**Product brief: back-to-back screw driving machine for the bench**

**Who needs it, and why**
- Assembly firms that fasten small housings by hand. They run and repair their machines themselves.
- One operator loads two products from the front. A head facing the front and a head facing the rear each work on one product at the same time.

**Work**
- M3 pan head screws, 6 to 10 mm long, tightened to 1.0 N m
- 30 screws a minute from both heads together
- Screw field on each product: 150 mm wide, 130 mm deep
- Products up to 8 kg, standing up to 60 mm above their fixture
- Traverse at 800 mm/s; return to a taught point within 0.1 mm

**Place and supplies**
- Bench space 800 mm wide and 1,100 mm deep; height 1,100 mm
- Bench load 120 kg
- 220 V single phase, 750 W at most
- Air at 0.5 MPa through a 6 mm tube
- Dry indoor hall, two shifts a day; stray screws fall on the machine

**Safety**
- An emergency stop within reach of either hand cuts motion power and releases the air, to IEC 60204-1
- Vertical motions hold their height when power or air is lost

**Upkeep**
- The buyer's technician changes worn screw-handling parts with hex keys
- Electrics can be reached without taking the heads down

**Business**
- 300 machines a year
- Factory cost no more than €5,500
- The maker has a general shop for cutting, machining, grinding, sheet work and welding. Suppliers nearby offer castings, forgings, mouldings, extrusions, springs, heat treatment, coating and circuit boards.

The designer's answer:

**What the products and the bench demand**

Thirty screws a minute leave each head 4 s a screw. An M3 x 10 takes 20 turns, or 1.6 s at 750 rpm. The worst table load is an 8 kg product with the driver's thrust of up to 90 N at the edge of the field. The operator stays in front, so the rear head's product must travel under the machine and back.

| Choice | Taken | Rejected, at the brief's limits |
|---|---|---|
| Depth motion | Fixed beam, two moving tables | A moving gantry ties both heads to one depth position, so the two products could not be worked independently |
| Drive | Toothed belt, 60 mm a turn: 800 rpm at 800 mm/s | A ball screw of 10 mm lead needs 4,800 rpm, and costs more |
| Screw supply | Dropped down a hose to the bit | Fetching each screw means two runs of about 250 mm and a dip: about 1 s more on a 3 s cycle, which uses up the 4 s |
| Feeder's place | Fixed to the beam's end | Riding on the head, its 2.9 kg raises the moving mass from 7.2 to 10.1 kg |

**Two tables under one beam**

The tables run on tracks 324 mm apart. The bit lines lie 236 mm before and behind the beam's middle. A stroke of 600 mm takes each table from the operator to its bit. The second table sits 25 mm further back on its saddle to help the rear bit reach its front edge; a 4.5 mm strip stays out of reach, outside the field.

Each head runs 300 mm across. The nose tip moves between 279 and 379 mm above the bench. The fixture's top is at 298 mm, so 81 mm is free above it. A second set of holes hangs the driver 50 mm lower for work on the bare table.

**Getting a screw to the bit, one at a time**

A bought feeder releases one screw into a hose of 6 mm bore. The hose lies too flat to rely on gravity, so an air jet blows the screw along. It enters the nose through a slanted 6.2 mm bore, below the drawn-in bit, and lands in two sprung jaws. The bit pushes it through, and its head cams the jaws open.

A 16 mm cylinder with a 6 mm through rod has 173 mm² of piston: 86 N at 0.5 MPa, about 75 N after friction. It pushes through a spring of about 4.3 N/mm, preloaded by 5 mm. Over 10 mm of float this spring presses the bit with 21 to 64 N, so at 0.5 MPa the cylinder overcomes the spring.

The bought spindle gives 0.32 N m through 4:1, or 1.15 N m after losses.

**Force on each axis**

I allow 0.12 s to reach 800 mm/s (6.7 m/s²) and 10 N of friction. Moving masses are estimates.

| Axis | Needed | Available | Bearing load |
|---|---|---|---|
| Table | 10.8 kg × 6.7 + 10 = 82 N; 0.78 N m | 95 N rated; motor holds 1.9 N m | Thrust 97 mm off the rail plus the weight: 11 N m; with straight load and pitching, about 800 N a block against 17.8 kN |
| Across | 7.2 kg × 6.7 + 10 = 58 N; 0.55 N m | 95 N rated; same motor | 90 N × 160 mm ÷ 58 mm = 248 N on two blocks, rated 11.4 kN each |
| Vertical | 90 N thrust less 25 N weight = 65 N; 0.50 N m | 75 N rated; motor holds 1.2 N m | 90 N × 114 mm ÷ 48 mm = 214 N a block against 4.61 kN |

None of these axes has a reducer. A loaded table at full speed, with its motor off, carries 10.8 × 0.8² ÷ 2 = 3.5 J, and each end buffer takes 4 J. Under 90 N at mid-span the beam bends by about 0.002 mm.

**A frame that hides its motors and leads**

The beam is a hollow extrusion, 100 mm high. A motor with its plug is 106 mm long and fits in the 116 mm between one face and the far inner wall. The two heads use identical parts, turned half round. Hollow columns carry the leads up. Six feet rated at 40 kg each stand under the posts.

Aluminium serves the bench load, since steel of the same walls weighs 2.9 times as much. In steel, the base's hoods and the table covers alone would weigh 8.7 kg instead of 3.0 kg, and the machine with two 8 kg products up to 124 kg. Covers shield the axes' rails and belts from stray screws; only the driver's short feed rail stays open.

**Pieces and processes at 300 a year**

The cost limit favours plate, bar and profile over castings, which would need patterns and still have to be machined.

| Pieces | Material | Process | What it asks of the shape |
|---|---|---|---|
| Beam, columns | Aluminium 6063-T6 | Extruded, sawn, milled | One section each, with screw ports and lead chambers |
| X covers | Aluminium 6063-T6 | Sawn flat bar | Holes only |
| Deck | Aluminium 6061-T6, 12 mm | Milled | Both rail channels cut in one setting |
| Floor, carriers | Aluminium 6061-T6, 6 mm | Laser, tapped | Flat |
| Carriages, brackets, arms, trays | Aluminium 6061-T6 | Milled | Open pockets, rounded inner corners |
| Posts; bearers, cross bar, X stops | Aluminium 6061-T6 | Turned; sawn | Round or rectangular stock |
| Base hoods, Y covers | Aluminium 5052-H32, 1.5 mm | Laser, folded, powder coated; hoods welded first | Open corners |
| Motor hoods, Z covers, chain shelves | Steel DC01, 1.5 mm | Laser, folded, powder coated | Open corners |
| Motor plates | Steel S235 | Laser | Plain outlines |
| Shutters, slot blinds, belt clamps | Steel DC01, 1.5 mm | Laser, blackened; blinds folded | Flat, or one bend |
| Belt guards | Aluminium 5052-H32 | Laser, folded | One bend |
| Idler axles; spring posts | 42CrMo4; brass | Turned | Spanner flats |
| Noses; jaws | C45; tool steel O1 | Milled, hardened; jaws ground | Wear faces within a tool's reach |
| Fixtures | Phenolic laminate | Milled | Flat plates |

Motors, rails, belts, idlers, spindles, cylinders, feeders, valves and drives are bought.

**Power, air and moving leads**

A 48 V, 600 W supply feeds the drives. Other supplies give 24 V for control and 15 V for the feeders. The heads' leads climb inside the columns, enter the beam and leave its top into two drag chains, one for each head. Feeder leads follow the arms.

Either stop button opens the safety relay. That drops the contactor, sets the vertical axes' brakes and vents the air.

**Building it, and getting back in**

1. Stand posts and columns on the floor; fit cross bar and bearers.
2. Build the table axes on the deck, tension their belts, fit their covers and tables, and lower it in.
3. Build the cross axes on the beam, tension their belts, and set it on the columns.
4. Hang the heads, tension their belts and close their covers; then add the arms, feeders and chains.
5. Push in the two electrical carriers, wired on the bench.
6. Fit the base's two hoods and the cross axes' covers.

Two screws release a nose from its dowelled seat; then the jaws, pins and springs come out. The bit draws out through the nose. With the hoods off, each carrier slides out sideways under the standing heads.

**Check against the brief**

| Target | Verdict |
|---|---|
| 800 × 1,100 × 1,100 mm | Met without the guard and rod locks named below: 694 wide, 1,000 deep over screen and air regulator, 993 high with the rod at its top |
| 120 kg | To be weighed: estimates run from 89 to 103 kg; at the upper one, two 8 kg products make 119 kg. That leaves about 1 kg for the guard named below, so with the guard the target is missed until most of the guard's weight is saved elsewhere |
| Field 150 × 130 mm | Met on both tables: from the field's middle the bits reach at least 94 mm across, of 75 needed, and 72 mm in depth, of 65 |
| 8 kg, 60 mm high | Met: 82 N of 95 N; 81 mm free |
| M3, 6 to 10 mm | Sized for these; feeding to be tested |
| 1.0 N m | Met: 1.15 N m |
| 30 screws a minute | About 3 s a screw by sum, which leaves 1 s of the 4 s for loading, since that halts both heads; the buyer has to say how many screws a product takes; to be tested |
| 800 mm/s | Force suffices; to be tested |
| Within 0.1 mm | One encoder count is 60 ÷ 4,000 = 0.015 mm; belt stretch and tooth play come on top; to be tested |
| 220 V, 750 W | (480 + 108 + 36) ÷ 0.87 = 717 W; to be measured |
| 0.5 MPa, 6 mm tube | The regulator takes the tube. The cylinder needs (64 + 11) ÷ 173 = 0.43 MPa; what reaches it while a jet blows has to be measured |
| Two shifts, stray screws | Wear of jaws, belts and moving leads to be tested; the lead openings in the beam's top let screws in and need covers |
| Emergency stop, IEC 60204-1 | Two stops, one at each end of the panel, cut power and air; how long the 48 V supply's charge still feeds the drives has to be worked out; conformity to be tested |
| Heights held | **Missed in part:** brakes hold the vertical axes, but a driver can sink through its 60 mm feed stroke once the air is gone. Each feed cylinder needs a rod lock that springs shut when the air is lost; its added length and its air line through the chain have to be worked out |
| Hex-key upkeep, access to electrics | Met, but the guard's screens have to be unscrewed first; carriers and X covers need about 700 mm free at the side, and the hoods about 450 mm in front and 400 mm behind |
| €5,500 | Not costed: the parts list, with guard and rod locks, must be priced before release; belts, bought feeders, and profile and plate instead of castings serve it |

Weak spots, all still open:
- No fence or light curtain guards the work area. The machine must bring its own guard: fixed screens at the sides, rear and top, with a spout to refill each feeder, and a front door that stays locked until every axis stands still and lets none start while it is open, so that no hand meets a coasting table or the slot's gap. Loading then halts both heads; the guard's weight, cost and fit within the bench space have to be worked out.
- With a head fully down, a 10 mm gap stays open in its cover's slot. It needs a second sliding leaf or a brush.
- Feeding depends on the air jet. Its pressure and timing have to be found by trial.
- The cross and table axes have no brakes and coast after a stop; the guard's door lock must cover this.
- A push of about 25 N on the middle of a table cover closes the 1 mm of air over its saddle. The cover must be stiffened, or raised into the 4 mm under the table.

The model that follows has no guard, no rod locks and none of the other changes named above. Guard, locks and pricing hold up its release, and so does the weight, since the guard adds to it.

design.py (build123d, millimetres) builds the pieces and their assembly, and ends with product, the parts list, where each made piece names the folder of its shop programs. Its other words: bodies: what moves as one, the first standing still; joins: how the copies of a body hold; joints: a tree, each at 0 in the pose drawn; stops: copies that meet at the end of a range; loops: pins that close a linkage; couples: gears, screws, belts and cables; springs: their two ends; cables: drawn only; order: each copy with the way it comes from, and how far; show: about six seconds of the product at work; carries: the load of its use; yearly: how many are made in a year; spec: the ratings, loads, sizes and flows of such a product; drives: what moves each axis; tools: tool points with their payload. Part 1 of 5:

FILE: design.py
"""Back-to-back drop-feed screw driving robot: two X-Z heads on one beam, two Y tables, two feeders."""

import math
from collections import defaultdict, namedtuple
from contextlib import contextmanager

from build123d import *


UP, DOWN, RIGHT, LEFT, BACK, FRONT = (Vector(v) for v in ((0, 0, 1), (0, 0, -1), (1, 0, 0), (-1, 0, 0), (0, 1, 0), (0, -1, 0)))
SIGNS = (-1, 1)

# Metric screws: pitch, clearance hole, counterbore and its depth, countersink (ISO 10642)
Thread = namedtuple("Thread", "pitch clear bore sink cone")
THREADS = {2.5: Thread(0.45, 2.9, 5, 3, 5.6), 3: Thread(0.5, 3.4, 6.5, 3.5, 6.72), 4: Thread(0.7, 4.5, 8, 4.5, 8.96), 5: Thread(0.8, 5.5, 10, 5.4, 11.2), 6: Thread(1, 6.6, 11, 6.5, 13.44), 8: Thread(1.25, 9, 14, 8.5, 17.92)}
LEAD_IN = 0.4
DOWEL, DOWEL_L, SLIP, SMALL_DOWEL = 5, 16, 0.03, 3
PORT_D, PORT_PITCH, PORT_DEEP, PORT_DRILL = 9.728, 0.907, 8, 8.8  # G1/8
RELIEF_W = 1.5
SHEET, BEND_R = 1.5, 1.5
SEAM = 0.3

# Base
BASE_W, BASE_FRONT, BASE_REAR = 690, -512, 420
FOOT_H, SKIRT_Z, DECK_Z, KNEE_Z, BROW_Y = 15, 14, 175, 40, -438
SHOULDER_R, BROW_FLANGE_W = 15, 656
SLOPE = math.degrees(math.atan2(BROW_Y - BASE_FRONT, DECK_Z - KNEE_Z))
FLOOR_T = 6
FLOOR_Z = FOOT_H + FLOOR_T
DECK_T, DECK_FRONT, DECK_REAR = 12, -428, BASE_REAR - SHEET
UNDER_DECK = DECK_Z - DECK_T
BEARER, BEARER_YS = 20, (-408, 385)
POST_D, POST_X, POST_EDGE, POST_TAPS = 20, 238, 0.5, ((8, 20), (6, 15))
CROSS_Y, CROSS_W, CROSS_H = -50, 30, 40
POST_L, SHORT_POST_L = UNDER_DECK - BEARER - FLOOR_Z, UNDER_DECK - CROSS_H - FLOOR_Z
POSTS, SHORT_POSTS = [(s * POST_X, y) for s in SIGNS for y in BEARER_YS], [(s * POST_X, CROSS_Y) for s in SIGNS]
CROSS_SCREW_Z, CROSS_SCREW_PITCH = 135, 16
DECK_SCREW_XS = (-300, -92, 92, 300)
REAR_SCREW_XS, REAR_SCREW_Z = (-240, -10, 240), DECK_Z - DECK_T / 2
SIDE_SCREW_Z, FRONT_SIDE_SCREW_YS, REAR_SIDE_SCREW_PITCH = FOOT_H + FLOOR_T / 2, (-470, -90), 306

# Control panel: places across, and down the slope from its upper edge
PANEL = Location((0, BROW_Y, DECK_Z), (90 - SLOPE, 0, 0))
SCREEN_W, SCREEN_H, SCREEN_T, SCREEN_S = 200, 146, 7, 77
SCREEN_CUT_W, SCREEN_CUT_H, SCREEN_DEEP, GLASS_W, GLASS_H = 192, 138, 26, 178, 106
GLASS_UP, GLASS_ROOM, GLASS_LAP = 2, 1.2, 5
SCREEN_JACKS = [(SCREEN_CUT_W / 2 + 6, s * 22, -16) for s in SIGNS]
STOPS = [(s * 306, -47, 0) for s in SIGNS]
BUTTON_S = 83
BUTTONS = [(s * x, -BUTTON_S, 0) for s in SIGNS for x in (261, 216, 171)]  # start, pause, reset
BUTTON_TABS = (9.5, 6)
BUZZERS = [(s * 128, -BUTTON_S, 0) for s in SIGNS]
ROCKER_AT, ROCKER_CUT_W, ROCKER_CUT_H = (305, -120, 0), 22, 28.5
STOP_HOLE, BUTTON_HOLE, PANEL_NUT_H = 22.3, 19.2, 4

# Rear panel: places along it and above the bench
FAN_AT, FAN_S, FAN_T, FAN_PITCH = (50, 90), 92, 25, 82.5
INLET_AT, INLET_CUT_W, INLET_CUT_H, INLET_PITCH = (-70, 80), 27.5, 32, 40
REGULATOR_AT, REGULATOR_PITCH, REGULATOR_EARS, AIR_HOLE_AT, AIR_HOLE = (-215, 110), 56, 12, (-140, 110), 12
VENT_XS, VENT_Z, VENT_W, VENT_L = range(150, 310, 12), 95, 5, 80

# Columns and beam
FRAME_W, COLUMN_T, COLUMN_W, COLUMN_WALL = 694, 30, 136, 4
COLUMN_X = (FRAME_W - COLUMN_T) / 2
INSIDE_W = FRAME_W - 2 * COLUMN_T
BEARER_L = INSIDE_W - 10
BEAM_Z, BEAM_H, BEAM_D = 545, 100, 220
BEAM_TOP = BEAM_Z + BEAM_H / 2
COLUMN_L = BEAM_Z - BEAM_H / 2 - FLOOR_Z
END_T = 20
REAR_SIDE_L = DECK_REAR - COLUMN_W / 2 - SEAM
REAR_SIDE_Y = DECK_REAR - REAR_SIDE_L / 2
END_X, BEAM_L = (FRAME_W - END_T) / 2, FRAME_W - 2 * END_T
COLUMN_PORT_Y, COLUMN_WINDOW_Z = 28, 85
END_POCKET_W, END_POCKET_H, END_POCKET_DEEP = 38, 80, 16
BEAM_FACE, BEAM_WALL, BEAM_SKIN, BEAM_SHOULDER, BEAM_EAVES, EAVES_T = 62, 8, 4, 1, 88, 3
BEAM_PORTS = [(a * 50, b * 39) for a in SIGNS for b in SIGNS]
BEAM_EXIT_X, BEAM_EXIT_Y = -306, -23.5
X_COVER_T, X_COVER_SCREW_Z = 8, 36

# Openings for cables, each lined with an edge trim: width, height, corner radius and wall
Window = namedtuple("Window", "w h r wall")
COLUMN_WINDOW, BEAM_EXIT, HOOD_WINDOW = Window(40, 60, 8, COLUMN_WALL), Window(34, 40, 7, BEAM_SKIN), Window(34, 18, 4, SHEET)

# Profile rails, to their makers' tables
Rail = namedtuple("Rail", "w h waist pitch screw hole head sink total gap block_w block_l steel_l bx by deep")
RAIL_20 = Rail(20, 17.5, 14.6, 60, 5, 6, 9.5, 8.5, 30, 4.6, 44, 77.5, 50.5, 36, 32, 6)
RAIL_15 = Rail(15, 15, 11, 60, 4, 4.5, 7.5, 5.3, 28, 4.3, 34, 61.4, 39.4, 26, 26, 5)
MINI_15 = Rail(15, 10, 12.6, 40, 3, 3.5, 6, 4.5, 16, 4, 32, 42.1, 26.7, 20, 25, 4)
MINI_12 = Rail(12, 8, 10, 25, 3, 3.5, 6, 4.5, 13, 3, 27, 45.4, 32.4, 20, 20, 3.5)

# Belt drives, the same on all six axes; heights from the face that carries the rail
MOTOR_S, MOTOR_PITCH, MOTOR_PILOT, MOTOR_SHAFT, MOTOR_SHAFT_L, MOTOR_FLANGE, TENSION = 56.4, 47.14, 38.1, 8, 21, 5, 5  # NEMA 23
MOTOR_PLUG, MOTOR_PLUG_L = 10, 20
XY_MOTOR_L, Z_MOTOR_L, Z_WEB = 96, 104, 4
MOTOR_WAY_W, MOTOR_WAY_L, MOTOR_WAY_R = MOTOR_S + 1, MOTOR_S + 1 + TENSION, 5.5
MOTOR_PLATE_L, MOTOR_PLATE_T, MOTOR_NOTCH_W, MOTOR_NOTCH_X = 88, 4, 32, 25
MOTOR_PLATE_SCREWS = [(a * 36, b * 22, 0) for a in SIGNS for b in SIGNS]
BELT_PITCH, BELT_W, BELT_H, BELT_BACK, BELT_LAND, BELT_TOOTH = 3, 15, 13.5, 0.85, 0.38, 1.17  # HTD 3M
XY_TEETH, Z_TEETH = 20, 16
PULLEY_FACE, PULLEY_FLANGE, PULLEY_HUB_D, PULLEY_HUB_L, PULLEY_GRUB = 16.3, 1.2, 16, 6, 4
IDLER_L, IDLER_BORE, IDLER_CORE_D = PULLEY_FACE + 2 * PULLEY_FLANGE, 5, 6.9
IDLER_Z, JOURNAL_D = BELT_H - IDLER_L / 2, IDLER_BORE - 0.01
AXLE_STUD, AXLE_STUD_L, AXLE_RELIEF_D, AXLE_COLLAR_D, AXLE_COLLAR_H, AXLE_FLATS, AXLE_NECK_D, AXLE_TOP = 6, 8, 4.6, 12, 3.5, 10, 6.8, 25.3
CLIP_GROOVE_D, CLIP_GROOVE_W, CLIP_T, CLIP_Z = 4, 0.8, 0.7, IDLER_Z + IDLER_L + 0.05  # DIN 6799
GRIP_L, GRIP_T, GRIP_H, GRIP_TOP, GRIP_PITCH, GRIP_GROOVE_D, GRIP_GROOVE_DEEP = 36, 7, 25, 26, 28, 2, 1.25
GRIP_CHANNEL, GRIP_LIP, GRIP_SCREW = BELT_W + 0.4, 1.1, 2.5  # the lips are lower than the belt's back of 1.23, which the clamp plate squeezes
GRIP_CLAMP_SCREWS = [(a * 9, b * 10) for a in SIGNS for b in SIGNS]
FLAG_T, FLAG_H, FLAG_REACH, FLAG_PITCH = 1, 11, 41, 12
SENSOR_AHEAD, SENSOR_PITCH, SENSOR_W, SENSOR_BASE, SENSOR_LEAD_X, SENSOR_LEAD_Y = 38, 16, 11, 3, 16, 2.5
LEAD_HOLE = 5.5
BUFFER_D, BUFFER_H, BUFFER_STUD, BUFFER_STUD_L = 15, 15, 5, 8
# seat: the motor's axis on that face, x toward the idler; web: what lies between that face and the motor's flange, none where the motor hangs on a plate of its own;
# home: where the grip stands at home; toward: the way to home; side: that of the gripped run
Drive = namedtuple("Drive", "seat teeth span wall web home toward side")

# Y axes: x from the middle of a track, z from the deck
TRACK_X, Y_HOME, Y_TRAVEL, Y_POSES = 162, -316.5, 600, (-186, 126)
TABLE_SHIFTS = (0, 25)
Y_COVER_W, Y_COVER_H, Y_COVER_FRONT, Y_COVER_REAR, Y_SKIRT = 120, 34, -425, 392, 18
Y_END_W, Y_END_T, Y_END_SCREW_X, Y_COVER_SCREW_X, Y_COVER_SCREW_Z = 110, 12, 22, 38, 8
Y_END_YS = (Y_COVER_FRONT + SHEET + Y_END_T / 2, Y_COVER_REAR - SHEET - Y_END_T / 2)
Y_RAIL_X, Y_RAIL_L, Y_BLOCK_Y, CHANNEL_W, CHANNEL_DEEP, CHANNEL_L = -22, 780, 39, 46, 4, 784
Y_RAIL_Y = Y_HOME + Y_TRAVEL / 2
Y_BELT_X, Y_MOTOR_Y, Y_SPAN, Y_GRIP_Y = 29, 332, 723, -4
Y_DRIVE = Drive(Location(Plane((Y_BELT_X, Y_MOTOR_Y, 0), FRONT, UP)), XY_TEETH, Y_SPAN, DECK_T, 0, Y_MOTOR_Y - Y_HOME - Y_GRIP_Y, 1, 1)
Y_BUFFER_X, Y_BUFFER_Z = 9, 16
Y_INSIDE_L = Y_END_YS[1] - Y_END_YS[0] - Y_END_T
SADDLE_W, SADDLE_L, WING_L, WING_Z, WING_TOP, HUMP_W, HUMP_TOP, TUNNEL_W = 144, Y_INSIDE_L - 2 * BUFFER_H - Y_TRAVEL, 100, 7, 14.5, 113, 31.5, 97
Y_GUARD_X, Y_GUARD_H, Y_GUARD_FOOT, Y_GUARD_NOTCH_L, Y_GUARD_SCREW_X, Y_GUARD_SCREW_YS = 45.5, 24, 58, 94, 53.5, (-280, 0, 280)
CHEEK_T, TABLE_Z, TABLE_T, TABLE_W, TABLE_L = 10, 38, 8, 180, 154
CHEEK_X, CHEEK_SCREW_Y, CHEEK_END_SCREW_Z = (SADDLE_W - CHEEK_T) / 2, 38, 9
TABLE_GRID, TABLE_PIN, TABLE_PIN_Y = 25, 6, 62.5
FIXTURE_W, FIXTURE_L, FIXTURE_H, FIXTURE_T, FIXTURE_SCREW_Y = 176, 150, 77, 8, 55
FIXTURE_SIDE_X = (FIXTURE_W - FIXTURE_T) / 2

# X axes, given for the front head; the rear head is the same, turned half round
X_HOME, X_TRAVEL, X_POSES = -264, 300, (-262, -73)
X_RAIL_Z, X_RAIL_L, X_BLOCK_US, X_GRIP_U, X_MOTOR_X, X_SPAN = 29, 440, (-25, 37), 82, 210, 471
X_RAIL_X = (X_RAIL_L - BEAM_L) / 2
X_DRIVE = Drive(Location(Plane((X_MOTOR_X, -BEAM_FACE, 0), LEFT, FRONT)), XY_TEETH, X_SPAN, BEAM_WALL, 0, X_MOTOR_X - X_HOME - X_GRIP_U, 1, 1)
X_BUFFER_Y, X_STOP_X, X_STOP_Z, X_STOP_L, X_STOP_W, X_STOP_H, X_STOP_SCREW_XS = 93, 124, 26, 38, 20, 38, (18, 30)
# Carriage and Z module: u across from their middle, y from the Z plate's back, z from the beam's middle
MODULE_Y = -112
CARRIAGE_T, CARRIAGE_H, RIB_Z, RIB_H = 10, 98, 58, 12
CARRIAGE_BACK = -BEAM_FACE - RAIL_15.total - MODULE_Y
CARRIAGE_FROM, CARRIAGE_TO = BUFFER_H - BEAM_L / 2 - X_HOME, X_STOP_X - BUFFER_H - X_HOME - X_TRAVEL
CARRIAGE_TAB_H = 26
RIB_SCREW_U = 30

# Z axes
MODULE_W, MODULE_D, MODULE_BOTTOM, MODULE_TOP, Z_PLATE_T, CAP_T = 80, 72, -113, 180, 10, 8
Z_PLATE_W = MODULE_W - 2 * SHEET
CAP_ZS, CAP_SCREW_U = (MODULE_BOTTOM + CAP_T / 2, MODULE_TOP - CAP_T / 2), 28
Z_COVER_SCREW_ZS, Z_SLOT_W, Z_SLOT_FROM, Z_SLOT_TO = (-96, 20, 167), 30, -80, 130
Z_TRAVEL, Z_POSES = 100, (-11, -23)
Z_RAIL_U, Z_RAIL_L, Z_BLOCK_Z, Z_MOTOR_U, Z_MOTOR_Z, Z_SPAN, Z_GRIP_Z = 21, 200, 24, -9, 131, 222, -8
Z_DRIVE = Drive(Location(Plane((Z_MOTOR_U, -Z_PLATE_T, Z_MOTOR_Z), DOWN, FRONT)), Z_TEETH, Z_SPAN, Z_PLATE_T, Z_WEB, Z_MOTOR_Z - Z_TRAVEL / 2 - Z_GRIP_Z, -1, -1)
Z_BUFFER_Y, Z_PILLAR_L = -35.5, 60
Z_BUFFERS = [(Z_RAIL_U, Z_BUFFER_Y, z) for z in (MODULE_BOTTOM + CAP_T, MODULE_TOP - CAP_T - Z_PILLAR_L)]
Z_CARRIAGE_ZS = [z - s * (BUFFER_H + Z_TRAVEL / 2) for s, (u, y, z) in zip(SIGNS, Z_BUFFERS)]
Z_CARRIAGE_FACE, Z_WING_U, Z_WING_H = -45, -27, 56
NECK_U, NECK_W, NECK_ZS, NECK_H = -4, 24, (-11, 17), 42
NECK_PIN, NECK_PINS = 4, [(-12, -3), (-2, 8)]
GUARD_W, SHUTTER_TOP, BLIND_Y, BLIND_BOTTOM, BLIND_FLANGE, BLIND_SCREWS = 73, 118, -48, 78, 18, [(s * 14, -60) for s in SIGNS]
HOOD_D, HOOD_BOTTOM, HOOD_TOP, HOOD_SCREW_U, HOOD_SCREW_Z = 108, 94, 165, 14, 174.5
HOOD_SLOT_ZS, HOOD_SLOT_W = (106, 121, 136, 151), 6
# Clips on the Z cover's sides hold the slide's long leads off the beam; each hangs from its screw
LEAD_CLIP_W, LEAD_CLIP_T, LEAD_CLIP_DROP, DRIVER_CLIP_Z = 10, 1, 9, 94
LeadClip = namedtuple("LeadClip", "bore way screw")
DRIVER_CLIP = LeadClip(7, LEFT, (-MODULE_W / 2, -Z_PLATE_T / 2, DRIVER_CLIP_Z))
SENSOR_CLIP = LeadClip(5.5, RIGHT, (MODULE_W / 2, -Z_PLATE_T / 2, Z_COVER_SCREW_ZS[-1]))

# Z slide: from the tip of the nose, y toward the beam
BIT_U, BIT_Y, NOSE_DROP = 8, -124, 216
LOW_SETTING = 50  # a second set of holes hangs the slide lower, for work on the bare table
SLIDE_FACE, SLIDE_T, SLIDE_BOTTOM, SLIDE_WAIST, SLIDE_TOP = 42, 8, 50, 135, 292
SLIDE_LEFT, SLIDE_FOOT_LEFT, SLIDE_RIGHT = -38, -22, 32
KEY_DEEP, KEY_PLAY = 1, 0.05  # one groove lines up the rail and the nose
NECK_L = Z_CARRIAGE_FACE - SHEET - BIT_Y - SLIDE_FACE - SLIDE_T
FEED_STROKE, FEED_POSES, FLOAT = 60, (50, 0), 10
FEED_RAIL_Z, FEED_RAIL_L, CLAMP_Z = 180, 175, 195
CYLINDER_X, CYLINDER_Z, CYLINDER_L, CYLINDER_D, CYLINDER_CAP, CYLINDER_NOSE, ROD_D, ROD_OUT, ROD_THREAD = 37, 280, 177, 20, 12, 17, 6, 38, 16  # ISO 6432, bore 16
SLEEVE_D, SLEEVE_L = 12, 80
MOUNT_T, MOUNT_R, MOUNT_SCREW_XS = 12, 13, (12, 26)
POST_HEAD_D, POST_HEAD_L, POST_NECK_D, POST_GUIDE_D, POST_STUD_L, POST_TOP = 14, 14, 10, 7, 9, 59
POST_STUD, POST_RELIEF_D, POST_SOCKET_L, POST_FLATS, POST_FLATS_L = 5, 3.9, 14, 12, 8
POST_HOLE = POST_GUIDE_D + 0.5  # takes up what the cylinder stands off the rail's line
CYLINDER_THREAD, CYLINDER_TUBE = 16, 17.3
REED_Z, REED_L, REED_W = 152, 25, 6  # beside the piston when it is drawn in
DEPTH_SENSOR, HOLDER_W, HOLDER_D, HOLDER_T, HOLDER_HEAD, HOLDER_L = Vector(24, 37.5, 166), 8, 9, 4, 10, 47
HOLDER_SLOT, HOLDER_SCREWS = 20, [(DEPTH_SENSOR.X - HOLDER_W / 2, DEPTH_SENSOR.Z - drop) for drop in (18, 28)]
# Driver slide: from the underside of its clamp, on the bit's axis
GEAR_D, CLAMP_T, CLAMP_W, CLAMP_BACK, CLAMP_SLIT, CLAMP_SCREW_X, CAP_D = 32, 14, 52, 32, 1, 20.5, 21
DRIVER_S, DRIVER_Z, DRIVER_L, CHUCK_D, CHUCK_Z = 40, 26, 56, 14, -46
DRIVER_PLATE_W, DRIVER_PLATE_H, DRIVER_PLATE_T, DRIVER_BLOCK_Z, DRIVER_PLATE_SCREW_X = 34, 42, 8, 38, 11
DRIVER_PLATE_Y = SLIDE_FACE + KEY_DEEP - MINI_12.total - DRIVER_PLATE_T / 2
DRIVER_LIP, DRIVER_LIP_ROOM, DRIVER_DOWELS = 1.5, 0.2, [(s * 4, DRIVER_PLATE_Y) for s in SIGNS]
BIT_D, BIT_L, BIT_TOP, BIT_FLAT_L = 4, 120, -25, 5
FLOAT_SPRING_D, FLOAT_WIRE, FLOAT_SPRING_L = 14, 1.6, POST_TOP - POST_HEAD_L - CLAMP_T
# Nose, for M3 screws
NOSE_W, NOSE_FRONT, NOSE_STEP, NOSE_BACK, NOSE_BOTTOM, NOSE_LEDGE, NOSE_TOP = 26, -22, 10, 30, 32, 42, 72
NOSE_SCREWS, NOSE_DOWEL, NOSE_BRACKET_W, NOSE_BRACKET_TOP, NOSE_BRACKET_SCREW_X = [(s * 7, 21) for s in SIGNS], (0, 25), 42, 68, 16
NOSE_BORE, NOSE_GUIDE, INLET_ANGLE, INLET_Z, INLET_FACE = 6.2, 4.2, 30, 42, 30
HOSE_D, HOSE_L, HOSE_PORT_DEEP, HOSE_FITTING_H, HOSE_IN, TUBE_MOUTH = 8, 520, 7.5, 21, 18.5, 7.2
SENSOR_THREAD, SENSOR_FINE, SENSOR_REACH = 4, 0.5, NOSE_W / 2 - NOSE_BORE / 2 - 0.3
JAW_T, JAW_SLOT_W, JAW_SLOT_X, JAW_PIN, JAW_PIN_L, JAW_PIN_X, JAW_PIN_Z, JAW_OPEN = 9.8, 10, 5.5, 3, 20, 9.5, 45, 3.5
JAW_BORE, JAW_SEAT_Z, JAW_MOUTH, JAW_SPLIT, JAW_HEEL_Z, JAW_TAIL_X = 6, 9, 4, 0.2, 38, 9
JAW_LEAD_D, JAW_LEAD_UP = 8, 2
JAW_SPRING_Z, JAW_SPRING_D, JAW_WIRE, NOSE_SPRING_SEAT, JAW_SPRING_SEAT = 63, 4, 0.55, 1.2, 2.5
JAW_SPRING_L = JAW_TAIL_X - JAW_SLOT_X + NOSE_SPRING_SEAT + JAW_SPRING_SEAT
STAND_OFF = 2.5  # of the jaws over the work, so that the screw's tip is in its hole before its head spreads them
SEATED_FLOAT = FEED_STROKE + BIT_L - CLAMP_Z - BIT_TOP - STAND_OFF + 0.8  # the bit's tip stands 0.8 over the work in a seated pan head
INLET = Location((0, 0, INLET_Z), (INLET_ANGLE, 0, 0))
INLET_FUNNEL = (INLET * Pos(0, 0, INLET_FACE - HOSE_PORT_DEEP - 2 * PORT_PITCH)).position
NOSE_SENSOR = (INLET * Pos(NOSE_W / 2, 0, 17)).position

# Drag chains
CHAIN_Y, CHAIN_PITCH, CHAIN_W, CHAIN_H, CHAIN_PLATE, CHAIN_BAR, CHAIN_R, CHAIN_PIN, CHAIN_PLAY = -40, 25, 38, 22, 2, 2, 55, 5, 0.15
CHAIN_LIFT, CHAIN_ROOT_X, CHAIN_FIXED, CHAIN_ROLLING, CHAIN_CARRIED, CHAIN_FALL, CHAIN_END_U = 0.6, 100, 14, 13, 6, 9, 65
CHAIN_Z = BEAM_TOP + CHAIN_LIFT + CHAIN_H / 2
CHAIN_SCREW_X, CHAIN_SCREW_Y, CHAIN_LIMITS, CHAIN_FREE = 17, 9, (-1.5, 29), (7, 13)
CHAIN_REACH = CHAIN_END_U + CHAIN_CARRIED * CHAIN_PITCH * math.cos(math.radians(CHAIN_FALL))
CHAIN_END_Z = CHAIN_Z + 2 * CHAIN_R - CHAIN_CARRIED * CHAIN_PITCH * math.sin(math.radians(CHAIN_FALL)) - BEAM_Z
SHELF_Z, SHELF_L, SHELF_DROP, SHELF_SCREW_DROP = CHAIN_END_Z - CHAIN_H / 2 - CHAIN_LIFT, 16, 22, 15

# Feeder arms, trays and feeders, given for the front one
ARM_T, ARM_TOE, ARM_TOE_H, ARM_NECK, ARM_HEEL, ARM_H, ARM_REACH, ARM_NOSE_R = 15, 4, 23, 52, BEAM_D / 2 - X_COVER_T, 178, 452, 40
ARM_BACK, ARM_BELLY = ((108, 128), (225, ARM_H)), ((152, 78), (250, 111))
ARM_X, ARM_SCREW_YS = (FRAME_W - ARM_T) / 2, (13, 41)
ARM_LEAD, CLIP_H, CLIP_SCREW_X, CLIP_LEGS = [Vector(ARM_T / 2, y, z) for y, z in ((-75, 14), (-130, 95), (-260, 136))], 6.3, 12.5, 1.8
ARM_CLIPS = [Location(Plane((a + b) / 2, (b - a).cross(RIGHT), RIGHT)) for a, b in zip(ARM_LEAD, ARM_LEAD[1:])]
TRAY_Z, TRAY_T, TRAY_W, TRAY_L, TRAY_Y, TRAY_SCREW_YS = 706, 10, 135, 345, -387.5, (-50, 0, 50)
GUSSET_Y, GUSSET_T, GUSSET_L, GUSSET_H, GUSSET_TIP, GUSSET_SCREW_ZS, GUSSET_SCREW_XS = -399, 10, 144, 62, 4, (16, 50), (30, 80)
FEEDER = Location((TRAY_L - FRAME_W / 2, TRAY_Y, TRAY_Z))
FEEDER_L, FEEDER_W, FEEDER_FOOT, FEEDER_TOP, FEEDER_STEP_X, FEEDER_STEP_Z = 183, 125, 6, 152, -57, 82
FEEDER_PLUG, FEEDER_TRIGGER = (-FEEDER_L, 45, 32), (-FEEDER_L, 27, 32)
FEEDER_FEET = [(x, s * 48) for x in (-20, -150) for s in SIGNS]
FEEDER_SCREWS = [(-64, 124), (-32, 75), (-6, 32), (-21, 13), (-162, 13), (-177, 32), (-162, 145)]
DISC_X, DISC_Z, DISC_D, DISC_T, DROP_X = -13, 97, 46, 3, 8
SHANK_W, SHANK_DEEP, RAIL_TOP, WORKS_TOP = 3.3, 11, DISC_Z - 0.1, 106  # for M3 screws to 10 long
PIPE_D, PIPE_WALL, PIPE_BORE, PIPE_SEAT = 10, 2, 6.2, 4
FUNNEL_FROM, FUNNEL_TO, FUNNEL_W, FUNNEL_H, FUNNEL_SCREW_XS, FUNNEL_SINK = -36, 17, NOSE_W, 24, (-28, -10), 7
FUNNEL_SENSOR = Vector(DROP_X, FUNNEL_W / 2, -8)
BLOW_PORT, BLOW_PORT_DEEP, JET_D, JET_L = Vector(DROP_X, -FUNNEL_W / 2, -8), 5, 1.2, 7
JET = Location((DROP_X, -(PIPE_BORE + PORT_DRILL) / 4, HOSE_PORT_DEEP + 2 * PORT_PITCH - FUNNEL_H), (INLET_ANGLE, 0, 0))
PIPE_L = FEEDER_STEP_Z + TRAY_T + 2 * PIPE_SEAT - 1

# Electrics on two carriers: length, width, height, and their places
Case = namedtuple("Case", "l w h places")
CASES = {
    "Stepper drive": Case(118, 34, 76, [(x, 150) for x in range(-230, 21, 50)]),
    "Screwdriver drive": Case(150, 40, 76, [(90, 156), (150, 156)]),
    "Motion card": Case(170, 110, 35, [(220, -165)]),
    "Safety relay": Case(110, 23, 85, [(100, -135)]),
    "Contactor": Case(80, 45, 75, [(40, -130)]),
    "Mains filter": Case(90, 50, 30, [(240, 150)]),
    "Earth bar": Case(110, 14, 20, [(290, 150)]),
    "Terminal strip": Case(140, 45, 50, [(10, -290)]),
    "Brake chopper": Case(110, 40, 50, [(70, -290)]),
}
LUG, LUG_T = 10, 3
Supply = namedtuple("Supply", "l w h thread deep pitch_x pitch_y place")
SUPPLIES = {"Motor supply": Supply(225, 124, 41, 4, 5, 150, 50, (-160, -280)), "Logic supply": Supply(129, 97, 30, 3, 5, 105, 77, (-215, -130)), "Feeder supply": Supply(78, 51, 28, 3, 5, 55, 30, (-70, -130))}
CARRIER_W, CARRIER_T, CARRIER_LAP, CARRIER_SCREW_X = 676, 6, 20, 330
CARRIERS = {"Supply carrier": (-385, -75), "Drive carrier": (76, 345)}  # from front to back
CARRIER_Z = FLOOR_Z + CARRIER_T
VALVE_Y, VALVE_T, VALVE_H, VALVE_SCREWS, OUTLET_X, EXHAUST_X = 290, 18, 27, [(-8, -9), (8, -9)], 9.5, 16
DUMP_VALVE, VALVES, BLOW_VALVES = (-285, VALVE_Y), [(20, VALVE_Y), (135, VALVE_Y)], [(-95, VALVE_Y), (250, VALVE_Y)]
PRESSURE_SWITCH = (-24, 0, 40)
BOARD_AT, BOARD_L, BOARD_W, BOARD_T, BOARD_EDGE, BOARD_LIFT = (200, -310), 180, 90, 1.6, 5, 10
BOARD_HOLES = [(a * (BOARD_L / 2 - BOARD_EDGE), b * (BOARD_W / 2 - BOARD_EDGE)) for a in (-1, 0, 1) for b in SIGNS]
BOARD_ROW = {"head {}": -50, "X{}": -30, "Y{}": -16, "feeder {}": 13, "release {}": 25, "valve {}": 36, "blow {}": 47, "panel {}": 65}
BOARD_PLUGS = {"supply": (-71, 37), "fan": (-71, -37), "card": (-82, 0), "air": (82, 0)} | {name.format(n): (x, y) for name, x in BOARD_ROW.items() for n, y in ((1, 37), (2, -37))}
STUD_L, STUD_FLANGE, STUD_LUG_Z = 12, 1, 4.2  # the lug lies between two nuts
EARTH_AT, DECK_EARTH_AT, CARRIER_EARTH_AT, PANEL_EARTH_AT, FRONT_EARTH_AT, EARTH_LUG_T, SERRATED_T = (290, 400), (290, 355), (300, -230), (-110, 55), (240, 30), 0.8, 0.5
FLOOR_VENT_XS, FLOOR_VENT_Y, FLOOR_VENT_L, FLOOR_VENT_W = range(-180, 181, 20), -450, 50, 8


# Features. Each works on the part being built; way is the outward normal of the face that it starts from.
def facing(point, way):
    return Location(Plane(origin=point, z_dir=way))


def block(xs, ys, zs, mode=Mode.ADD):
    with Locations(tuple(sum(ends) / 2 for ends in (xs, ys, zs))):
        Box(*(abs(b - a) for a, b in (xs, ys, zs)), mode=mode)


def about(size, middle=0):
    return middle - size / 2, middle + size / 2


def boss(points, way, d, length):
    with Locations(*(facing(p, way) for p in points)):
        Cylinder(d / 2, length, align=(Align.CENTER, Align.CENTER, Align.MIN))


def drilled(points, way, d, depth):
    with Locations(*(facing(p, way) for p in points)):
        Cylinder(d / 2, depth, align=(Align.CENTER, Align.CENTER, Align.MAX), mode=Mode.SUBTRACT)


def coned(points, way, mouth, d):
    with Locations(*(facing(p, way) for p in points)):
        Cone(d / 2, mouth / 2, (mouth - d) / 2, align=(Align.CENTER, Align.CENTER, Align.MAX), mode=Mode.SUBTRACT)


def tapped(points, way, m, depth, blind=True):
    drilled(points, way, m, depth)
    if blind:
        drilled(points, way, m - THREADS[m].pitch, depth + 2 * THREADS[m].pitch)


def cleared(points, way, m, depth):
    drilled(points, way, THREADS[m].clear, depth)


def counterbored(points, way, m, depth, sink=None):
    cleared(points, way, m, depth)
    drilled(points, way, THREADS[m].bore, sink or THREADS[m].sink)


def countersunk(points, way, m, depth):
    cleared(points, way, m, depth)
    coned(points, way, THREADS[m].cone, THREADS[m].clear)


def reamed(points, way, d, depth, blind=False):
    drilled(points, way, d, depth)
    coned(points, way, d + 2 * LEAD_IN, d)
    if blind:
        drilled(points, way, round(d - 0.2, 1), depth + 1)


def hose_port(mouth, bore):
    """G1/8 for a hose fitting; the point of the tap's drill leads into the bore."""
    drilled([mouth.origin], mouth.z_dir, PORT_D, HOSE_PORT_DEEP)
    drilled([mouth.origin], mouth.z_dir, PORT_DRILL, HOSE_PORT_DEEP + 2 * PORT_PITCH)
    with Locations(mouth.offset(-HOSE_PORT_DEEP - 2 * PORT_PITCH)):
        Cone(bore / 2, PORT_DRILL / 2, 0.3 * (PORT_DRILL - bore), align=(Align.CENTER, Align.CENTER, Align.MAX), mode=Mode.SUBTRACT)


def opening(plane, window):
    with BuildSketch(plane) as outline:
        RectangleRounded(window.w, window.h, window.r)
    extrude(outline.sketch, -window.wall, mode=Mode.SUBTRACT)


def spanner_flats(across, zs):
    for s in SIGNS:
        block((s * across / 2, s * across), about(2 * across), zs, Mode.SUBTRACT)


def turned(*outline):
    """Revolves an outline of (radius, z) about z."""
    with BuildSketch(Plane.XZ) as half:
        Polygon(*outline, align=None)
    revolve(half.sketch, Axis.Z)


def bent(plane, middle_line, t=SHEET, r=BEND_R):
    """The section of a folded sheet."""
    with BuildSketch(plane) as section:
        with BuildLine():
            FilletPolyline(*middle_line, radius=r + t / 2)
        trace(line_width=t)
    return section.sketch


def within(place, points):
    return [(place * Pos(p)).position for p in points]


def pitch_radius(teeth):
    return teeth * BELT_PITCH / (2 * math.pi)


def rail_holes(rail, length):
    count = int((length - 2 * rail.head * 0.8) // rail.pitch) + 1
    return [((k - (count - 1) / 2) * rail.pitch, 0, 0) for k in range(count)]


def block_holes(rail, centres=(0,)):
    return [(c + a * rail.bx / 2, b * rail.by / 2, rail.total) for c in centres for a in SIGNS for b in SIGNS]


MOTOR_HOLES = [(a * MOTOR_PITCH / 2, b * MOTOR_PITCH / 2, 0) for a in SIGNS for b in SIGNS]


def idler_at(drive):
    return drive.span, drive.side * (pitch_radius(drive.teeth) - pitch_radius(XY_TEETH)), 0


def grip_lines(drive):
    """How far the grip, its lips, and the flag lie from the drive's middle line."""
    face = pitch_radius(drive.teeth) - BELT_LAND
    return [drive.side * y for y in (face - GRIP_T / 2, face + GRIP_LIP, face - GRIP_T - FLAG_T / 2)]


def grip_screws(drive, x, z):
    return [(x + s * GRIP_PITCH / 2, grip_lines(drive)[0], z) for s in SIGNS]


def sensor_at(drive, along=0):
    return drive.home + drive.toward * (SENSOR_AHEAD + along), grip_lines(drive)[2], 0


def sensor_lead(drive, along, z=0):
    return Vector(sensor_at(drive, along)) + Vector(0, -drive.side * SENSOR_LEAD_Y, z)


def drive_seat(drive, place=Location()):
    """What a plate needs to carry a belt drive: the way in which the motor slides to tension the belt, the idler's thread and the home sensor's holes."""
    seat = Plane(place * drive.seat)
    with BuildSketch(seat.offset(-drive.web)) as way:
        RectangleRounded(MOTOR_WAY_L, MOTOR_WAY_W, MOTOR_WAY_R)
        if drive.web:  # the pocket opens to the plate's edge
            Rectangle(MOTOR_WAY_L, MOTOR_WAY_W, align=(Align.CENTER, Align.MAX))
    extrude(way.sketch, drive.web - drive.wall, mode=Mode.SUBTRACT)
    if drive.web:
        with BuildSketch(seat) as slots:
            SlotCenterToCenter(TENSION, MOTOR_PILOT + 0.2)
            with Locations(*MOTOR_HOLES):
                SlotCenterToCenter(TENSION, THREADS[5].clear)
        extrude(slots.sketch, -drive.web, mode=Mode.SUBTRACT)
    else:
        tapped(within(seat.location, MOTOR_PLATE_SCREWS), seat.z_dir, 4, drive.wall, blind=False)
    tapped(within(seat.location, [idler_at(drive)]), seat.z_dir, AXLE_STUD, drive.wall, blind=False)
    tapped(within(seat.location, [sensor_at(drive, s * SENSOR_PITCH / 2) for s in SIGNS]), seat.z_dir, 3, drive.wall, blind=False)
    drilled(within(seat.location, [sensor_lead(drive, SENSOR_LEAD_X)]), seat.z_dir, LEAD_HOLE, drive.wall)


# Where the rails lie: x along them, z out of their seat
Y_RAIL = Location(Plane((Y_RAIL_X, 0, -CHANNEL_DEEP), BACK, UP))
X_RAILS = [Location(Plane((0, -BEAM_FACE, s * X_RAIL_Z), RIGHT, FRONT)) for s in SIGNS]
Z_RAIL = Location(Plane((Z_RAIL_U, -Z_PLATE_T, 0), UP, FRONT))
FEED_RAIL = Location(Plane((0, SLIDE_FACE + KEY_DEEP, 0), UP, FRONT))
HALVES = [Rot(0, 0, 0), Rot(0, 0, 180)]

# Screw patterns that two pieces share
COLUMN_PORTS = [(s * END_X, t * COLUMN_PORT_Y) for s in SIGNS for t in SIGNS]
DECK_SCREWS = [(x, y) for x in DECK_SCREW_XS for y in (*BEARER_YS, CROSS_Y)]
CROSS_SCREW_YS = about(CROSS_SCREW_PITCH, CROSS_Y)
SADDLE_SCREWS = [(p.X, p.Y, HUMP_TOP) for p in within(Y_RAIL, block_holes(RAIL_20, (-Y_BLOCK_Y, Y_BLOCK_Y)))]
SADDLE_GRIP_SCREWS = within(Y_DRIVE.seat, grip_screws(Y_DRIVE, Y_MOTOR_Y - Y_GRIP_Y, HUMP_TOP))
Y_GUARD_SCREWS = [(s * Y_GUARD_SCREW_X, Y_RAIL_Y + y) for s in SIGNS for y in Y_GUARD_SCREW_YS]
TABLE_SCREWS = [(a * CHEEK_X, b * CHEEK_SCREW_Y) for a in SIGNS for b in SIGNS]
FIXTURE_SCREWS = [(a * FIXTURE_SIDE_X, b * FIXTURE_SCREW_Y) for a in SIGNS for b in SIGNS]
FIXTURE_BOLTS = [(s * 2 * TABLE_GRID, 0) for s in SIGNS]
CARRIAGE_FRONT = CARRIAGE_BACK - CARRIAGE_T
CARRIAGE_SCREWS = [(p.X, CARRIAGE_FRONT, p.Z) for rail in X_RAILS for p in within(rail, block_holes(RAIL_15, X_BLOCK_US))]
CARRIAGE_GRIP_SCREWS = [(p.X, CARRIAGE_FRONT, p.Z) for p in within(X_DRIVE.seat, grip_screws(X_DRIVE, X_MOTOR_X - X_GRIP_U, 0))]
X_STOP_SCREWS = [(X_STOP_X + x, X_STOP_Z) for x in X_STOP_SCREW_XS]
RIB_SCREWS = [(a * RIB_SCREW_U, b * RIB_Z) for a in SIGNS for b in SIGNS]
RIB_DOWELS = [(0, s * RIB_Z) for s in SIGNS]
CAP_SCREWS = [(s * CAP_SCREW_U, 0, z) for s in SIGNS for z in CAP_ZS]
Z_CARRIAGE_SCREWS = [(p.X, Z_CARRIAGE_FACE, p.Z) for p in within(Z_RAIL, block_holes(MINI_15, (-Z_BLOCK_Z, Z_BLOCK_Z)))]
Z_GRIP_SCREWS = [(p.X, Z_CARRIAGE_FACE, p.Z) for p in within(Z_DRIVE.seat, grip_screws(Z_DRIVE, Z_MOTOR_Z - Z_GRIP_Z, 0))]
NECK_SCREWS = [(NECK_U - BIT_U, SLIDE_FACE, NOSE_DROP + z) for z in NECK_ZS]
MOUNT_SCREWS = [(x, SLIDE_FACE + SLIDE_T, CYLINDER_Z - MOUNT_T / 2) for x in MOUNT_SCREW_XS]
NOSE_BRACKET_SCREWS = [(s * NOSE_BRACKET_SCREW_X, SLIDE_FACE + SLIDE_T, (SLIDE_BOTTOM + NOSE_BRACKET_TOP) / 2) for s in SIGNS]
DRIVER_PLATE_SCREWS = [(p.X, DRIVER_PLATE_Y - DRIVER_PLATE_T / 2, p.Z) for p in within(FEED_RAIL, block_holes(MINI_12, (DRIVER_BLOCK_Z,)))]
HOOD_WINDOW_AT = Plane((MODULE_W / 2 - SHEET, CHAIN_Y - MODULE_Y, CHAIN_END_Z - 1), BACK, LEFT)
SIDE_SCREW_YS = (*FRONT_SIDE_SCREW_YS, *about(REAR_SIDE_SCREW_PITCH, REAR_SIDE_Y))
CHAIN_ANCHOR_X = CHAIN_ROOT_X - CHAIN_FIXED * CHAIN_PITCH
CHAIN_ANCHOR_SCREWS = [(CHAIN_ANCHOR_X - CHAIN_SCREW_X, CHAIN_Y + s * CHAIN_SCREW_Y) for s in SIGNS]
SHELF_SCREWS = [(MODULE_W / 2, CHAIN_Y - MODULE_Y + s * CHAIN_SCREW_Y, SHELF_Z - SHELF_SCREW_DROP) for s in SIGNS]
TRAY_ARM_SCREWS = [(-ARM_X - FEEDER.position.X, y) for y in TRAY_SCREW_YS]
TRAY_GUSSET_SCREWS = [(ARM_T - TRAY_L + x, GUSSET_Y - TRAY_Y) for x in GUSSET_SCREW_XS]
FAN_SCREWS = [(FAN_AT[0] + a * FAN_PITCH / 2, FAN_AT[1] + b * FAN_PITCH / 2) for a in SIGNS for b in SIGNS]
INLET_SCREWS = [(x, INLET_AT[1]) for x in about(INLET_PITCH, INLET_AT[0])]
REGULATOR_SCREWS = [(x, REGULATOR_AT[1] + REGULATOR_EARS) for x in about(REGULATOR_PITCH, REGULATOR_AT[0])]


def level(points, z):
    return [(x, y, z) for x, y in points]


def upright(points, y):
    return [(x, y, z) for x, z in points]


def lug_holes(case, x=0, y=0):
    return [(x, y + s * (case.l - LUG) / 2) for s in SIGNS]


def supply_holes(supply, x=0, y=0):
    return [(x + a * supply.pitch_x / 2, y + b * supply.pitch_y / 2) for a in SIGNS for b in SIGNS]


def shifted(points, x, y):
    return [(a + x, b + y) for a, b in points]


def carrier_screws(name):
    return [(s * CARRIER_SCREW_X, y - 8 * t) for s in SIGNS for t, y in zip(SIGNS, CARRIERS[name])]


def carried_by(name, spots):
    return [(x, y) for x, y in spots if CARRIERS[name][0] < y < CARRIERS[name][1]]


CASE_SCREWS = [p for case in CASES.values() for place in case.places for p in lug_holes(case, *place)]


# ---- Base
def make_floor():
    """The two carriers of the electrics close its windows, and the two hoods are screwed to its edges. Its origin is on its underside."""
    inner = BASE_W - 2 * SHEET
    with BuildPart() as floor:
        block(about(inner), (BASE_FRONT + SHEET + SEAM, DECK_REAR - SEAM), (0, FLOOR_T))
        block(about(FRAME_W), about(COLUMN_W), (0, FLOOR_T))
        cleared(level(POSTS + SHORT_POSTS + COLUMN_PORTS, FLOOR_T), UP, 8, FLOOR_T)
        tapped(level([p for name in CARRIERS for p in carrier_screws(name)] + [EARTH_AT], FLOOR_T), UP, 4, FLOOR_T, blind=False)
        for way in (LEFT, RIGHT):
            tapped([(way.X * inner / 2, y, FLOOR_T / 2) for y in SIDE_SCREW_YS], way, 3, 8)
        with BuildSketch():
            with Locations(*((x, FLOOR_VENT_Y) for x in FLOOR_VENT_XS)):
                SlotOverall(FLOOR_VENT_L, FLOOR_VENT_W, rotation=90)
            for front, back in CARRIERS.values():
                with Locations((0, (front + back) / 2)):
                    RectangleRounded(CARRIER_W - 4 * CARRIER_LAP, back - front - 2 * CARRIER_LAP, CARRIER_LAP)
        extrude(amount=FLOOR_T, mode=Mode.SUBTRACT)
    return floor.part


def carrier_plate(name):
    """With its hood off and the four screws beside the deck out, it draws out sideways with all that it carries."""
    block(about(CARRIER_W), CARRIERS[name], (0, CARRIER_T))
    cleared(level(carrier_screws(name), CARRIER_T), UP, 4, CARRIER_T)
    tapped(level(carried_by(name, [*CASE_SCREWS, CARRIER_EARTH_AT]), CARRIER_T), UP, 4, CARRIER_T, blind=False)


def make_supply_carrier():
    """The front one, with the supplies and the controls."""
    with BuildPart() as carrier:
        carrier_plate("Supply carrier")
        fillet(carrier.edges().filter_by(Axis.Z).filter_by(lambda e: abs(e.center().X) > CARRIER_W / 2 - 1), 4)
        tapped(level(shifted(BOARD_HOLES, *BOARD_AT), CARRIER_T), UP, 3, CARRIER_T, blind=False)
        for supply in SUPPLIES.values():
            countersunk(level(supply_holes(supply, *supply.place), 0), DOWN, supply.thread, CARRIER_T)
    return carrier.part


def make_drive_carrier():
    """The rear one, with the drives and the valves."""
    with BuildPart() as carrier:
        carrier_plate("Drive carrier")
        fillet(carrier.edges().filter_by(Axis.Z).filter_by(lambda e: abs(e.center().X) > CARRIER_W / 2 - 1), 4)
        tapped(level([p for place in (DUMP_VALVE, *VALVES, *BLOW_VALVES) for p in shifted(VALVE_SCREWS, *place)], CARRIER_T), UP, 3, CARRIER_T, blind=False)
    return carrier.part


def make_front_panel():
    """Its origin is the middle of the edge where slope and deck meet."""
    t, rise, run, shoulder = SHEET / 2, DECK_Z - KNEE_Z, BROW_Y - BASE_FRONT, 2.5
    knee, brow = (t - run, -rise - t * math.tan(math.radians(SLOPE / 2))), (t * math.tan(math.radians(45 - SLOPE / 2)), -t)
    slope = Plane(Location((0, 0, 0), PANEL.orientation))
    with BuildPart() as panel:
        extrude(bent(Plane.YZ, [(t - run, SKIRT_Z - DECK_Z), knee, brow, (DECK_FRONT - BROW_Y, -t)]), BASE_W / 2, both=True)
        with BuildSketch(slope):
            Rectangle(BASE_W + 10, 2 * SHOULDER_R + 2 * shoulder)
            with Locations((0, -shoulder)):
                RectangleRounded(BASE_W, 4 * SHOULDER_R, SHOULDER_R, align=(Align.CENTER, Align.MAX), mode=Mode.SUBTRACT)
            Rectangle(BROW_FLANGE_W, 4 * SHOULDER_R, mode=Mode.SUBTRACT)
        extrude(amount=SHOULDER_R, both=True, mode=Mode.SUBTRACT)
        with BuildSketch(slope):
            with Locations((0, -SCREEN_S)):
                RectangleRounded(SCREEN_CUT_W, SCREEN_CUT_H, 1)
            with Locations(*STOPS, *BUZZERS):
                Circle(STOP_HOLE / 2)
            with Locations(*BUTTONS):
                Circle(BUTTON_HOLE / 2)
            with Locations(ROCKER_AT):
                Rectangle(ROCKER_CUT_W, ROCKER_CUT_H)
        extrude(amount=-SHEET, mode=Mode.SUBTRACT)
    return panel.part


def side_section():
    """A side of the base with its round shoulder, from the corner of side and deck."""
    return bent(Plane.XZ, [(-SHEET / 2, SKIRT_Z - DECK_Z), (-SHEET / 2, -SHEET / 2), ((INSIDE_W - BASE_W) / 2, -SHEET / 2)], r=SHOULDER_R - SHEET)


def make_right_front_side():
    """Its origin is on the base's upper corner, level with the beam's middle; its front edge follows the back of the panel."""
    lean, inner = math.tan(math.radians(SLOPE)), BASE_FRONT + SHEET
    knee = KNEE_Z - DECK_Z - SHEET * math.tan(math.radians(SLOPE / 2))
    with BuildPart(mode=Mode.PRIVATE) as form:
        block((-COLUMN_T - SHEET, 0), (inner, -COLUMN_W / 2 - SEAM), (SKIRT_Z - DECK_Z, 0))
        fillet(form.edges().filter_by(Axis.Y).group_by(Axis.Z)[-1].sort_by(Axis.X)[-1], SHOULDER_R)
        with BuildSketch(Plane.YZ):
            Polygon((inner, knee), (inner - knee * lean, 0), (inner, 0), align=None)
        extrude(amount=-BASE_W, mode=Mode.SUBTRACT)
        block((-BASE_W, (INSIDE_W - BASE_W) / 2), (inner, 0), (-DECK_Z, 0), Mode.SUBTRACT)
        block((-BASE_W, (BROW_FLANGE_W - BASE_W) / 2 + SEAM), (inner, DECK_FRONT + SEAM), (-DECK_Z, 0), Mode.SUBTRACT)
    skin = [face for face in form.faces() if face.normal_at().dot(Vector(1, 0, 1)) > 0.9]
    with BuildPart() as side:
        thicken(skin, -SHEET)
        cleared([(0, y, SIDE_SCREW_Z - DECK_Z) for y in FRONT_SIDE_SCREW_YS], RIGHT, 3, SHEET)
    return side.part


def make_left_front_side():
    with BuildPart() as side:
        add(mirror(make_right_front_side(), Plane.YZ, mode=Mode.PRIVATE))
    return side.part


def make_rear_side():
    with BuildPart() as side:
        extrude(side_section(), REAR_SIDE_L / 2, both=True)
        cleared([(0, y, SIDE_SCREW_Z - DECK_Z) for y in about(REAR_SIDE_SCREW_PITCH)], RIGHT, 3, SHEET)
    return side.part


def make_rear_panel():
    """Lies flat: x along the base, y the height above the bench."""
    with BuildPart() as panel:
        with BuildSketch() as outline:
            with Locations((0, SKIRT_Z)):
                Rectangle(BASE_W, DECK_Z - SKIRT_Z, align=(Align.CENTER, Align.MIN))
            fillet(outline.vertices().group_by(Axis.Y)[-1], SHOULDER_R)
            with Locations(*((x, REAR_SCREW_Z) for x in REAR_SCREW_XS), *FAN_SCREWS, *REGULATOR_SCREWS):
                Circle(THREADS[4].clear / 2, mode=Mode.SUBTRACT)
            with Locations(*INLET_SCREWS):
                Circle(THREADS[3].clear / 2, mode=Mode.SUBTRACT)
            with Locations(INLET_AT):
                RectangleRounded(INLET_CUT_W, INLET_CUT_H, 1, mode=Mode.SUBTRACT)
            with Locations(AIR_HOLE_AT):
                Circle(AIR_HOLE / 2, mode=Mode.SUBTRACT)
            with Locations(*((x, VENT_Z) for x in VENT_XS)):
                SlotOverall(VENT_L, VENT_W, rotation=90, mode=Mode.SUBTRACT)
            for x in range(-36, 37, 8):
                with Locations((FAN_AT[0] + x, FAN_AT[1])):
                    SlotOverall(round(2 * math.sqrt((FAN_S / 2 - 2) ** 2 - x**2)), VENT_W, rotation=90, mode=Mode.SUBTRACT)
        extrude(amount=SHEET)
    return panel.part


def post_piece(length):
    with BuildPart() as post:
        boss([(0, 0, 0)], UP, POST_D, length)
        chamfer(post.edges().filter_by(GeomType.CIRCLE), POST_EDGE)
        tapped([(0, 0, 0)], DOWN, *POST_TAPS[0])
        tapped([(0, 0, length)], UP, *POST_TAPS[1])
    return post.part


def make_post():
    return post_piece(POST_L)


def make_short_post():
    """Stands under the cross bar, and takes the gantry's weight down to a foot."""
    return post_piece(SHORT_POST_L)

def make_bearer():
    with BuildPart() as bearer:
        block(about(BEARER_L), about(BEARER), (-BEARER, 0))
        countersunk([(s * POST_X, 0, 0) for s in SIGNS], UP, 6, BEARER)
        tapped([(x, 0, 0) for x in DECK_SCREW_XS], UP, 5, 12)
    return bearer.part


def make_cross_bar():
    with BuildPart() as bar:
        block(about(INSIDE_W), about(CROSS_W), (-CROSS_H, 0))
        countersunk([(s * POST_X, 0, 0) for s in SIGNS], UP, 6, CROSS_H)
        tapped([(x, 0, 0) for x in DECK_SCREW_XS], UP, 5, 12)
        for way in (LEFT, RIGHT):
            tapped([(way.X * INSIDE_W / 2, y - CROSS_Y, CROSS_SCREW_Z - UNDER_DECK) for y in CROSS_SCREW_YS], way, 6, 14)
    return bar.part


def make_deck():
    """Both rail channels are cut in one setting; z = 0 is its top."""
    with BuildPart() as deck:
        block(about(INSIDE_W - 2 * SEAM), (DECK_FRONT + SEAM, DECK_REAR), (-DECK_T, 0))
        for x in (-TRACK_X, TRACK_X):
            track = Pos(x, 0, 0)
            with BuildSketch():
                with Locations((x + Y_RAIL_X, Y_RAIL_Y)):
                    RectangleRounded(CHANNEL_W, CHANNEL_L, 8.5)
            extrude(amount=-CHANNEL_DEEP, mode=Mode.SUBTRACT)
            drive_seat(Y_DRIVE, track)
            tapped(within(track * Y_RAIL * Pos(Y_RAIL_Y, 0, 0), rail_holes(RAIL_20, Y_RAIL_L)), UP, 5, DECK_T, blind=False)
            tapped(within(track, level(Y_GUARD_SCREWS, 0)), UP, 3, DECK_T, blind=False)
            tapped([(x + s * Y_END_SCREW_X, y, 0) for s in SIGNS for y in Y_END_YS], UP, 5, DECK_T, blind=False)
        cleared(level(DECK_SCREWS, 0), UP, 5, DECK_T)
        tapped([(x, DECK_REAR, -DECK_T / 2) for x in REAR_SCREW_XS], BACK, 4, 10)
        tapped(level([DECK_EARTH_AT], -DECK_T), DOWN, 4, 8)
    return deck.part


# ---- Belt drives
def make_motor_plate():
    """The motor is screwed to it on the bench; it slides in its slots, screwed from the rail's side, to tension the belt. The grip runs into its notch."""
    with BuildPart() as plate:
        with BuildSketch():
            RectangleRounded(MOTOR_PLATE_L, MOTOR_S, 3)
            Circle((MOTOR_PILOT + 0.3) / 2, mode=Mode.SUBTRACT)
            with Locations(*MOTOR_PLATE_SCREWS):
                SlotCenterToCenter(TENSION, THREADS[4].clear, mode=Mode.SUBTRACT)
            with Locations((MOTOR_NOTCH_X, 0)):
                RectangleRounded(MOTOR_PLATE_L, MOTOR_NOTCH_W, 2, align=(Align.MIN, Align.CENTER), mode=Mode.SUBTRACT)
        extrude(amount=MOTOR_PLATE_T)
        tapped(MOTOR_HOLES, DOWN, 4, MOTOR_PLATE_T, blind=False)
    return plate.part


def make_idler_axle():
    """Screwed down on its collar, with thread locker."""
    stud, relief, collar, neck, journal, groove = AXLE_STUD / 2, AXLE_RELIEF_D / 2, AXLE_COLLAR_D / 2, AXLE_NECK_D / 2, JOURNAL_D / 2, CLIP_GROOVE_D / 2
    with BuildPart() as axle:
        turned((0, -AXLE_STUD_L), (stud - LEAD_IN, -AXLE_STUD_L), (stud, LEAD_IN - AXLE_STUD_L), (stud, -RELIEF_W), (relief, -RELIEF_W), (relief, 0), (collar, 0), (collar, AXLE_COLLAR_H), (neck, AXLE_COLLAR_H),
               (neck, IDLER_Z), (journal, IDLER_Z), (journal, CLIP_Z), (groove, CLIP_Z), (groove, CLIP_Z + CLIP_GROOVE_W), (journal, CLIP_Z + CLIP_GROOVE_W), (journal, AXLE_TOP - LEAD_IN),
               (journal - LEAD_IN, AXLE_TOP), (0, AXLE_TOP))
        spanner_flats(AXLE_FLATS, (0, AXLE_COLLAR_H))
    return axle.part


GRIP_GROOVE_XS = [(k + 0.5) * BELT_PITCH - GRIP_L / 2 for k in range(GRIP_L // BELT_PITCH)]


def make_belt_grip():
    """Its grooves take six teeth of each end of the belt, between two lips. z = 0 meets the carriage."""
    face, middle = GRIP_T / 2, BELT_H - GRIP_TOP
    with BuildPart() as grip:
        block(about(GRIP_L), (-face, face + GRIP_LIP), (-GRIP_H, 0))
        block(about(GRIP_L), (face, GRIP_T), about(GRIP_CHANNEL, middle), Mode.SUBTRACT)
        with BuildSketch(Plane.XZ.offset(GRIP_GROOVE_DEEP - face)):
            with Locations(*((x, middle) for x in GRIP_GROOVE_XS)):
                SlotCenterToCenter(BELT_W, GRIP_GROOVE_D, rotation=90)
        extrude(amount=-GRIP_T, mode=Mode.SUBTRACT)
        tapped(upright(shifted(GRIP_CLAMP_SCREWS, 0, middle), face + GRIP_LIP), BACK, GRIP_SCREW, GRIP_T + GRIP_LIP, blind=False)
        tapped([(x, 0, 0) for x in about(GRIP_PITCH)], UP, 3, 9)
        tapped([(x, -face, middle) for x in about(FLAG_PITCH)], FRONT, 3, GRIP_T, blind=False)
    return grip.part


def make_belt_clamp():
    """Screwed across the belt on to the grip's lips."""
    with BuildPart() as clamp:
        with BuildSketch():
            RectangleRounded(GRIP_L, GRIP_H, 1)
            with Locations(*GRIP_CLAMP_SCREWS):
                Circle(THREADS[GRIP_SCREW].clear / 2, mode=Mode.SUBTRACT)
        extrude(amount=SHEET)
    return clamp.part


def make_home_flag():
    with BuildPart() as flag:
        with BuildSketch():
            with Locations((-FLAG_PITCH, 0)):
                RectangleRounded(FLAG_REACH + FLAG_PITCH, FLAG_H, 1, align=(Align.MIN, Align.CENTER))
            with Locations(*((x, 0) for x in about(FLAG_PITCH))):
                Circle(THREADS[3].clear / 2, mode=Mode.SUBTRACT)
        extrude(amount=FLAG_T / 2, both=True)
    return flag.part


# ---- Y axes
def make_y_end_block():
    """Its outer face looks to -y."""
    high = Y_COVER_H - SHEET
    with BuildPart() as end:
        block(about(Y_END_W), about(Y_END_T), (0, high))
        chamfer(end.edges().filter_by(Axis.X).group_by(Axis.Z)[-1].sort_by(Axis.Y)[0], BEND_R)
        cleared([(s * Y_END_SCREW_X, 0, high) for s in SIGNS], UP, 5, high)
        drilled([(s * Y_END_SCREW_X, 0, high) for s in SIGNS], UP, 9, 12)
        tapped([(s * Y_COVER_SCREW_X, -Y_END_T / 2, Y_COVER_SCREW_Z) for s in SIGNS], FRONT, 4, Y_END_T, blind=False)
        tapped([(s * Y_BUFFER_X, Y_END_T / 2, Y_BUFFER_Z) for s in SIGNS], BACK, BUFFER_STUD, Y_END_T, blind=False)
    return end.part
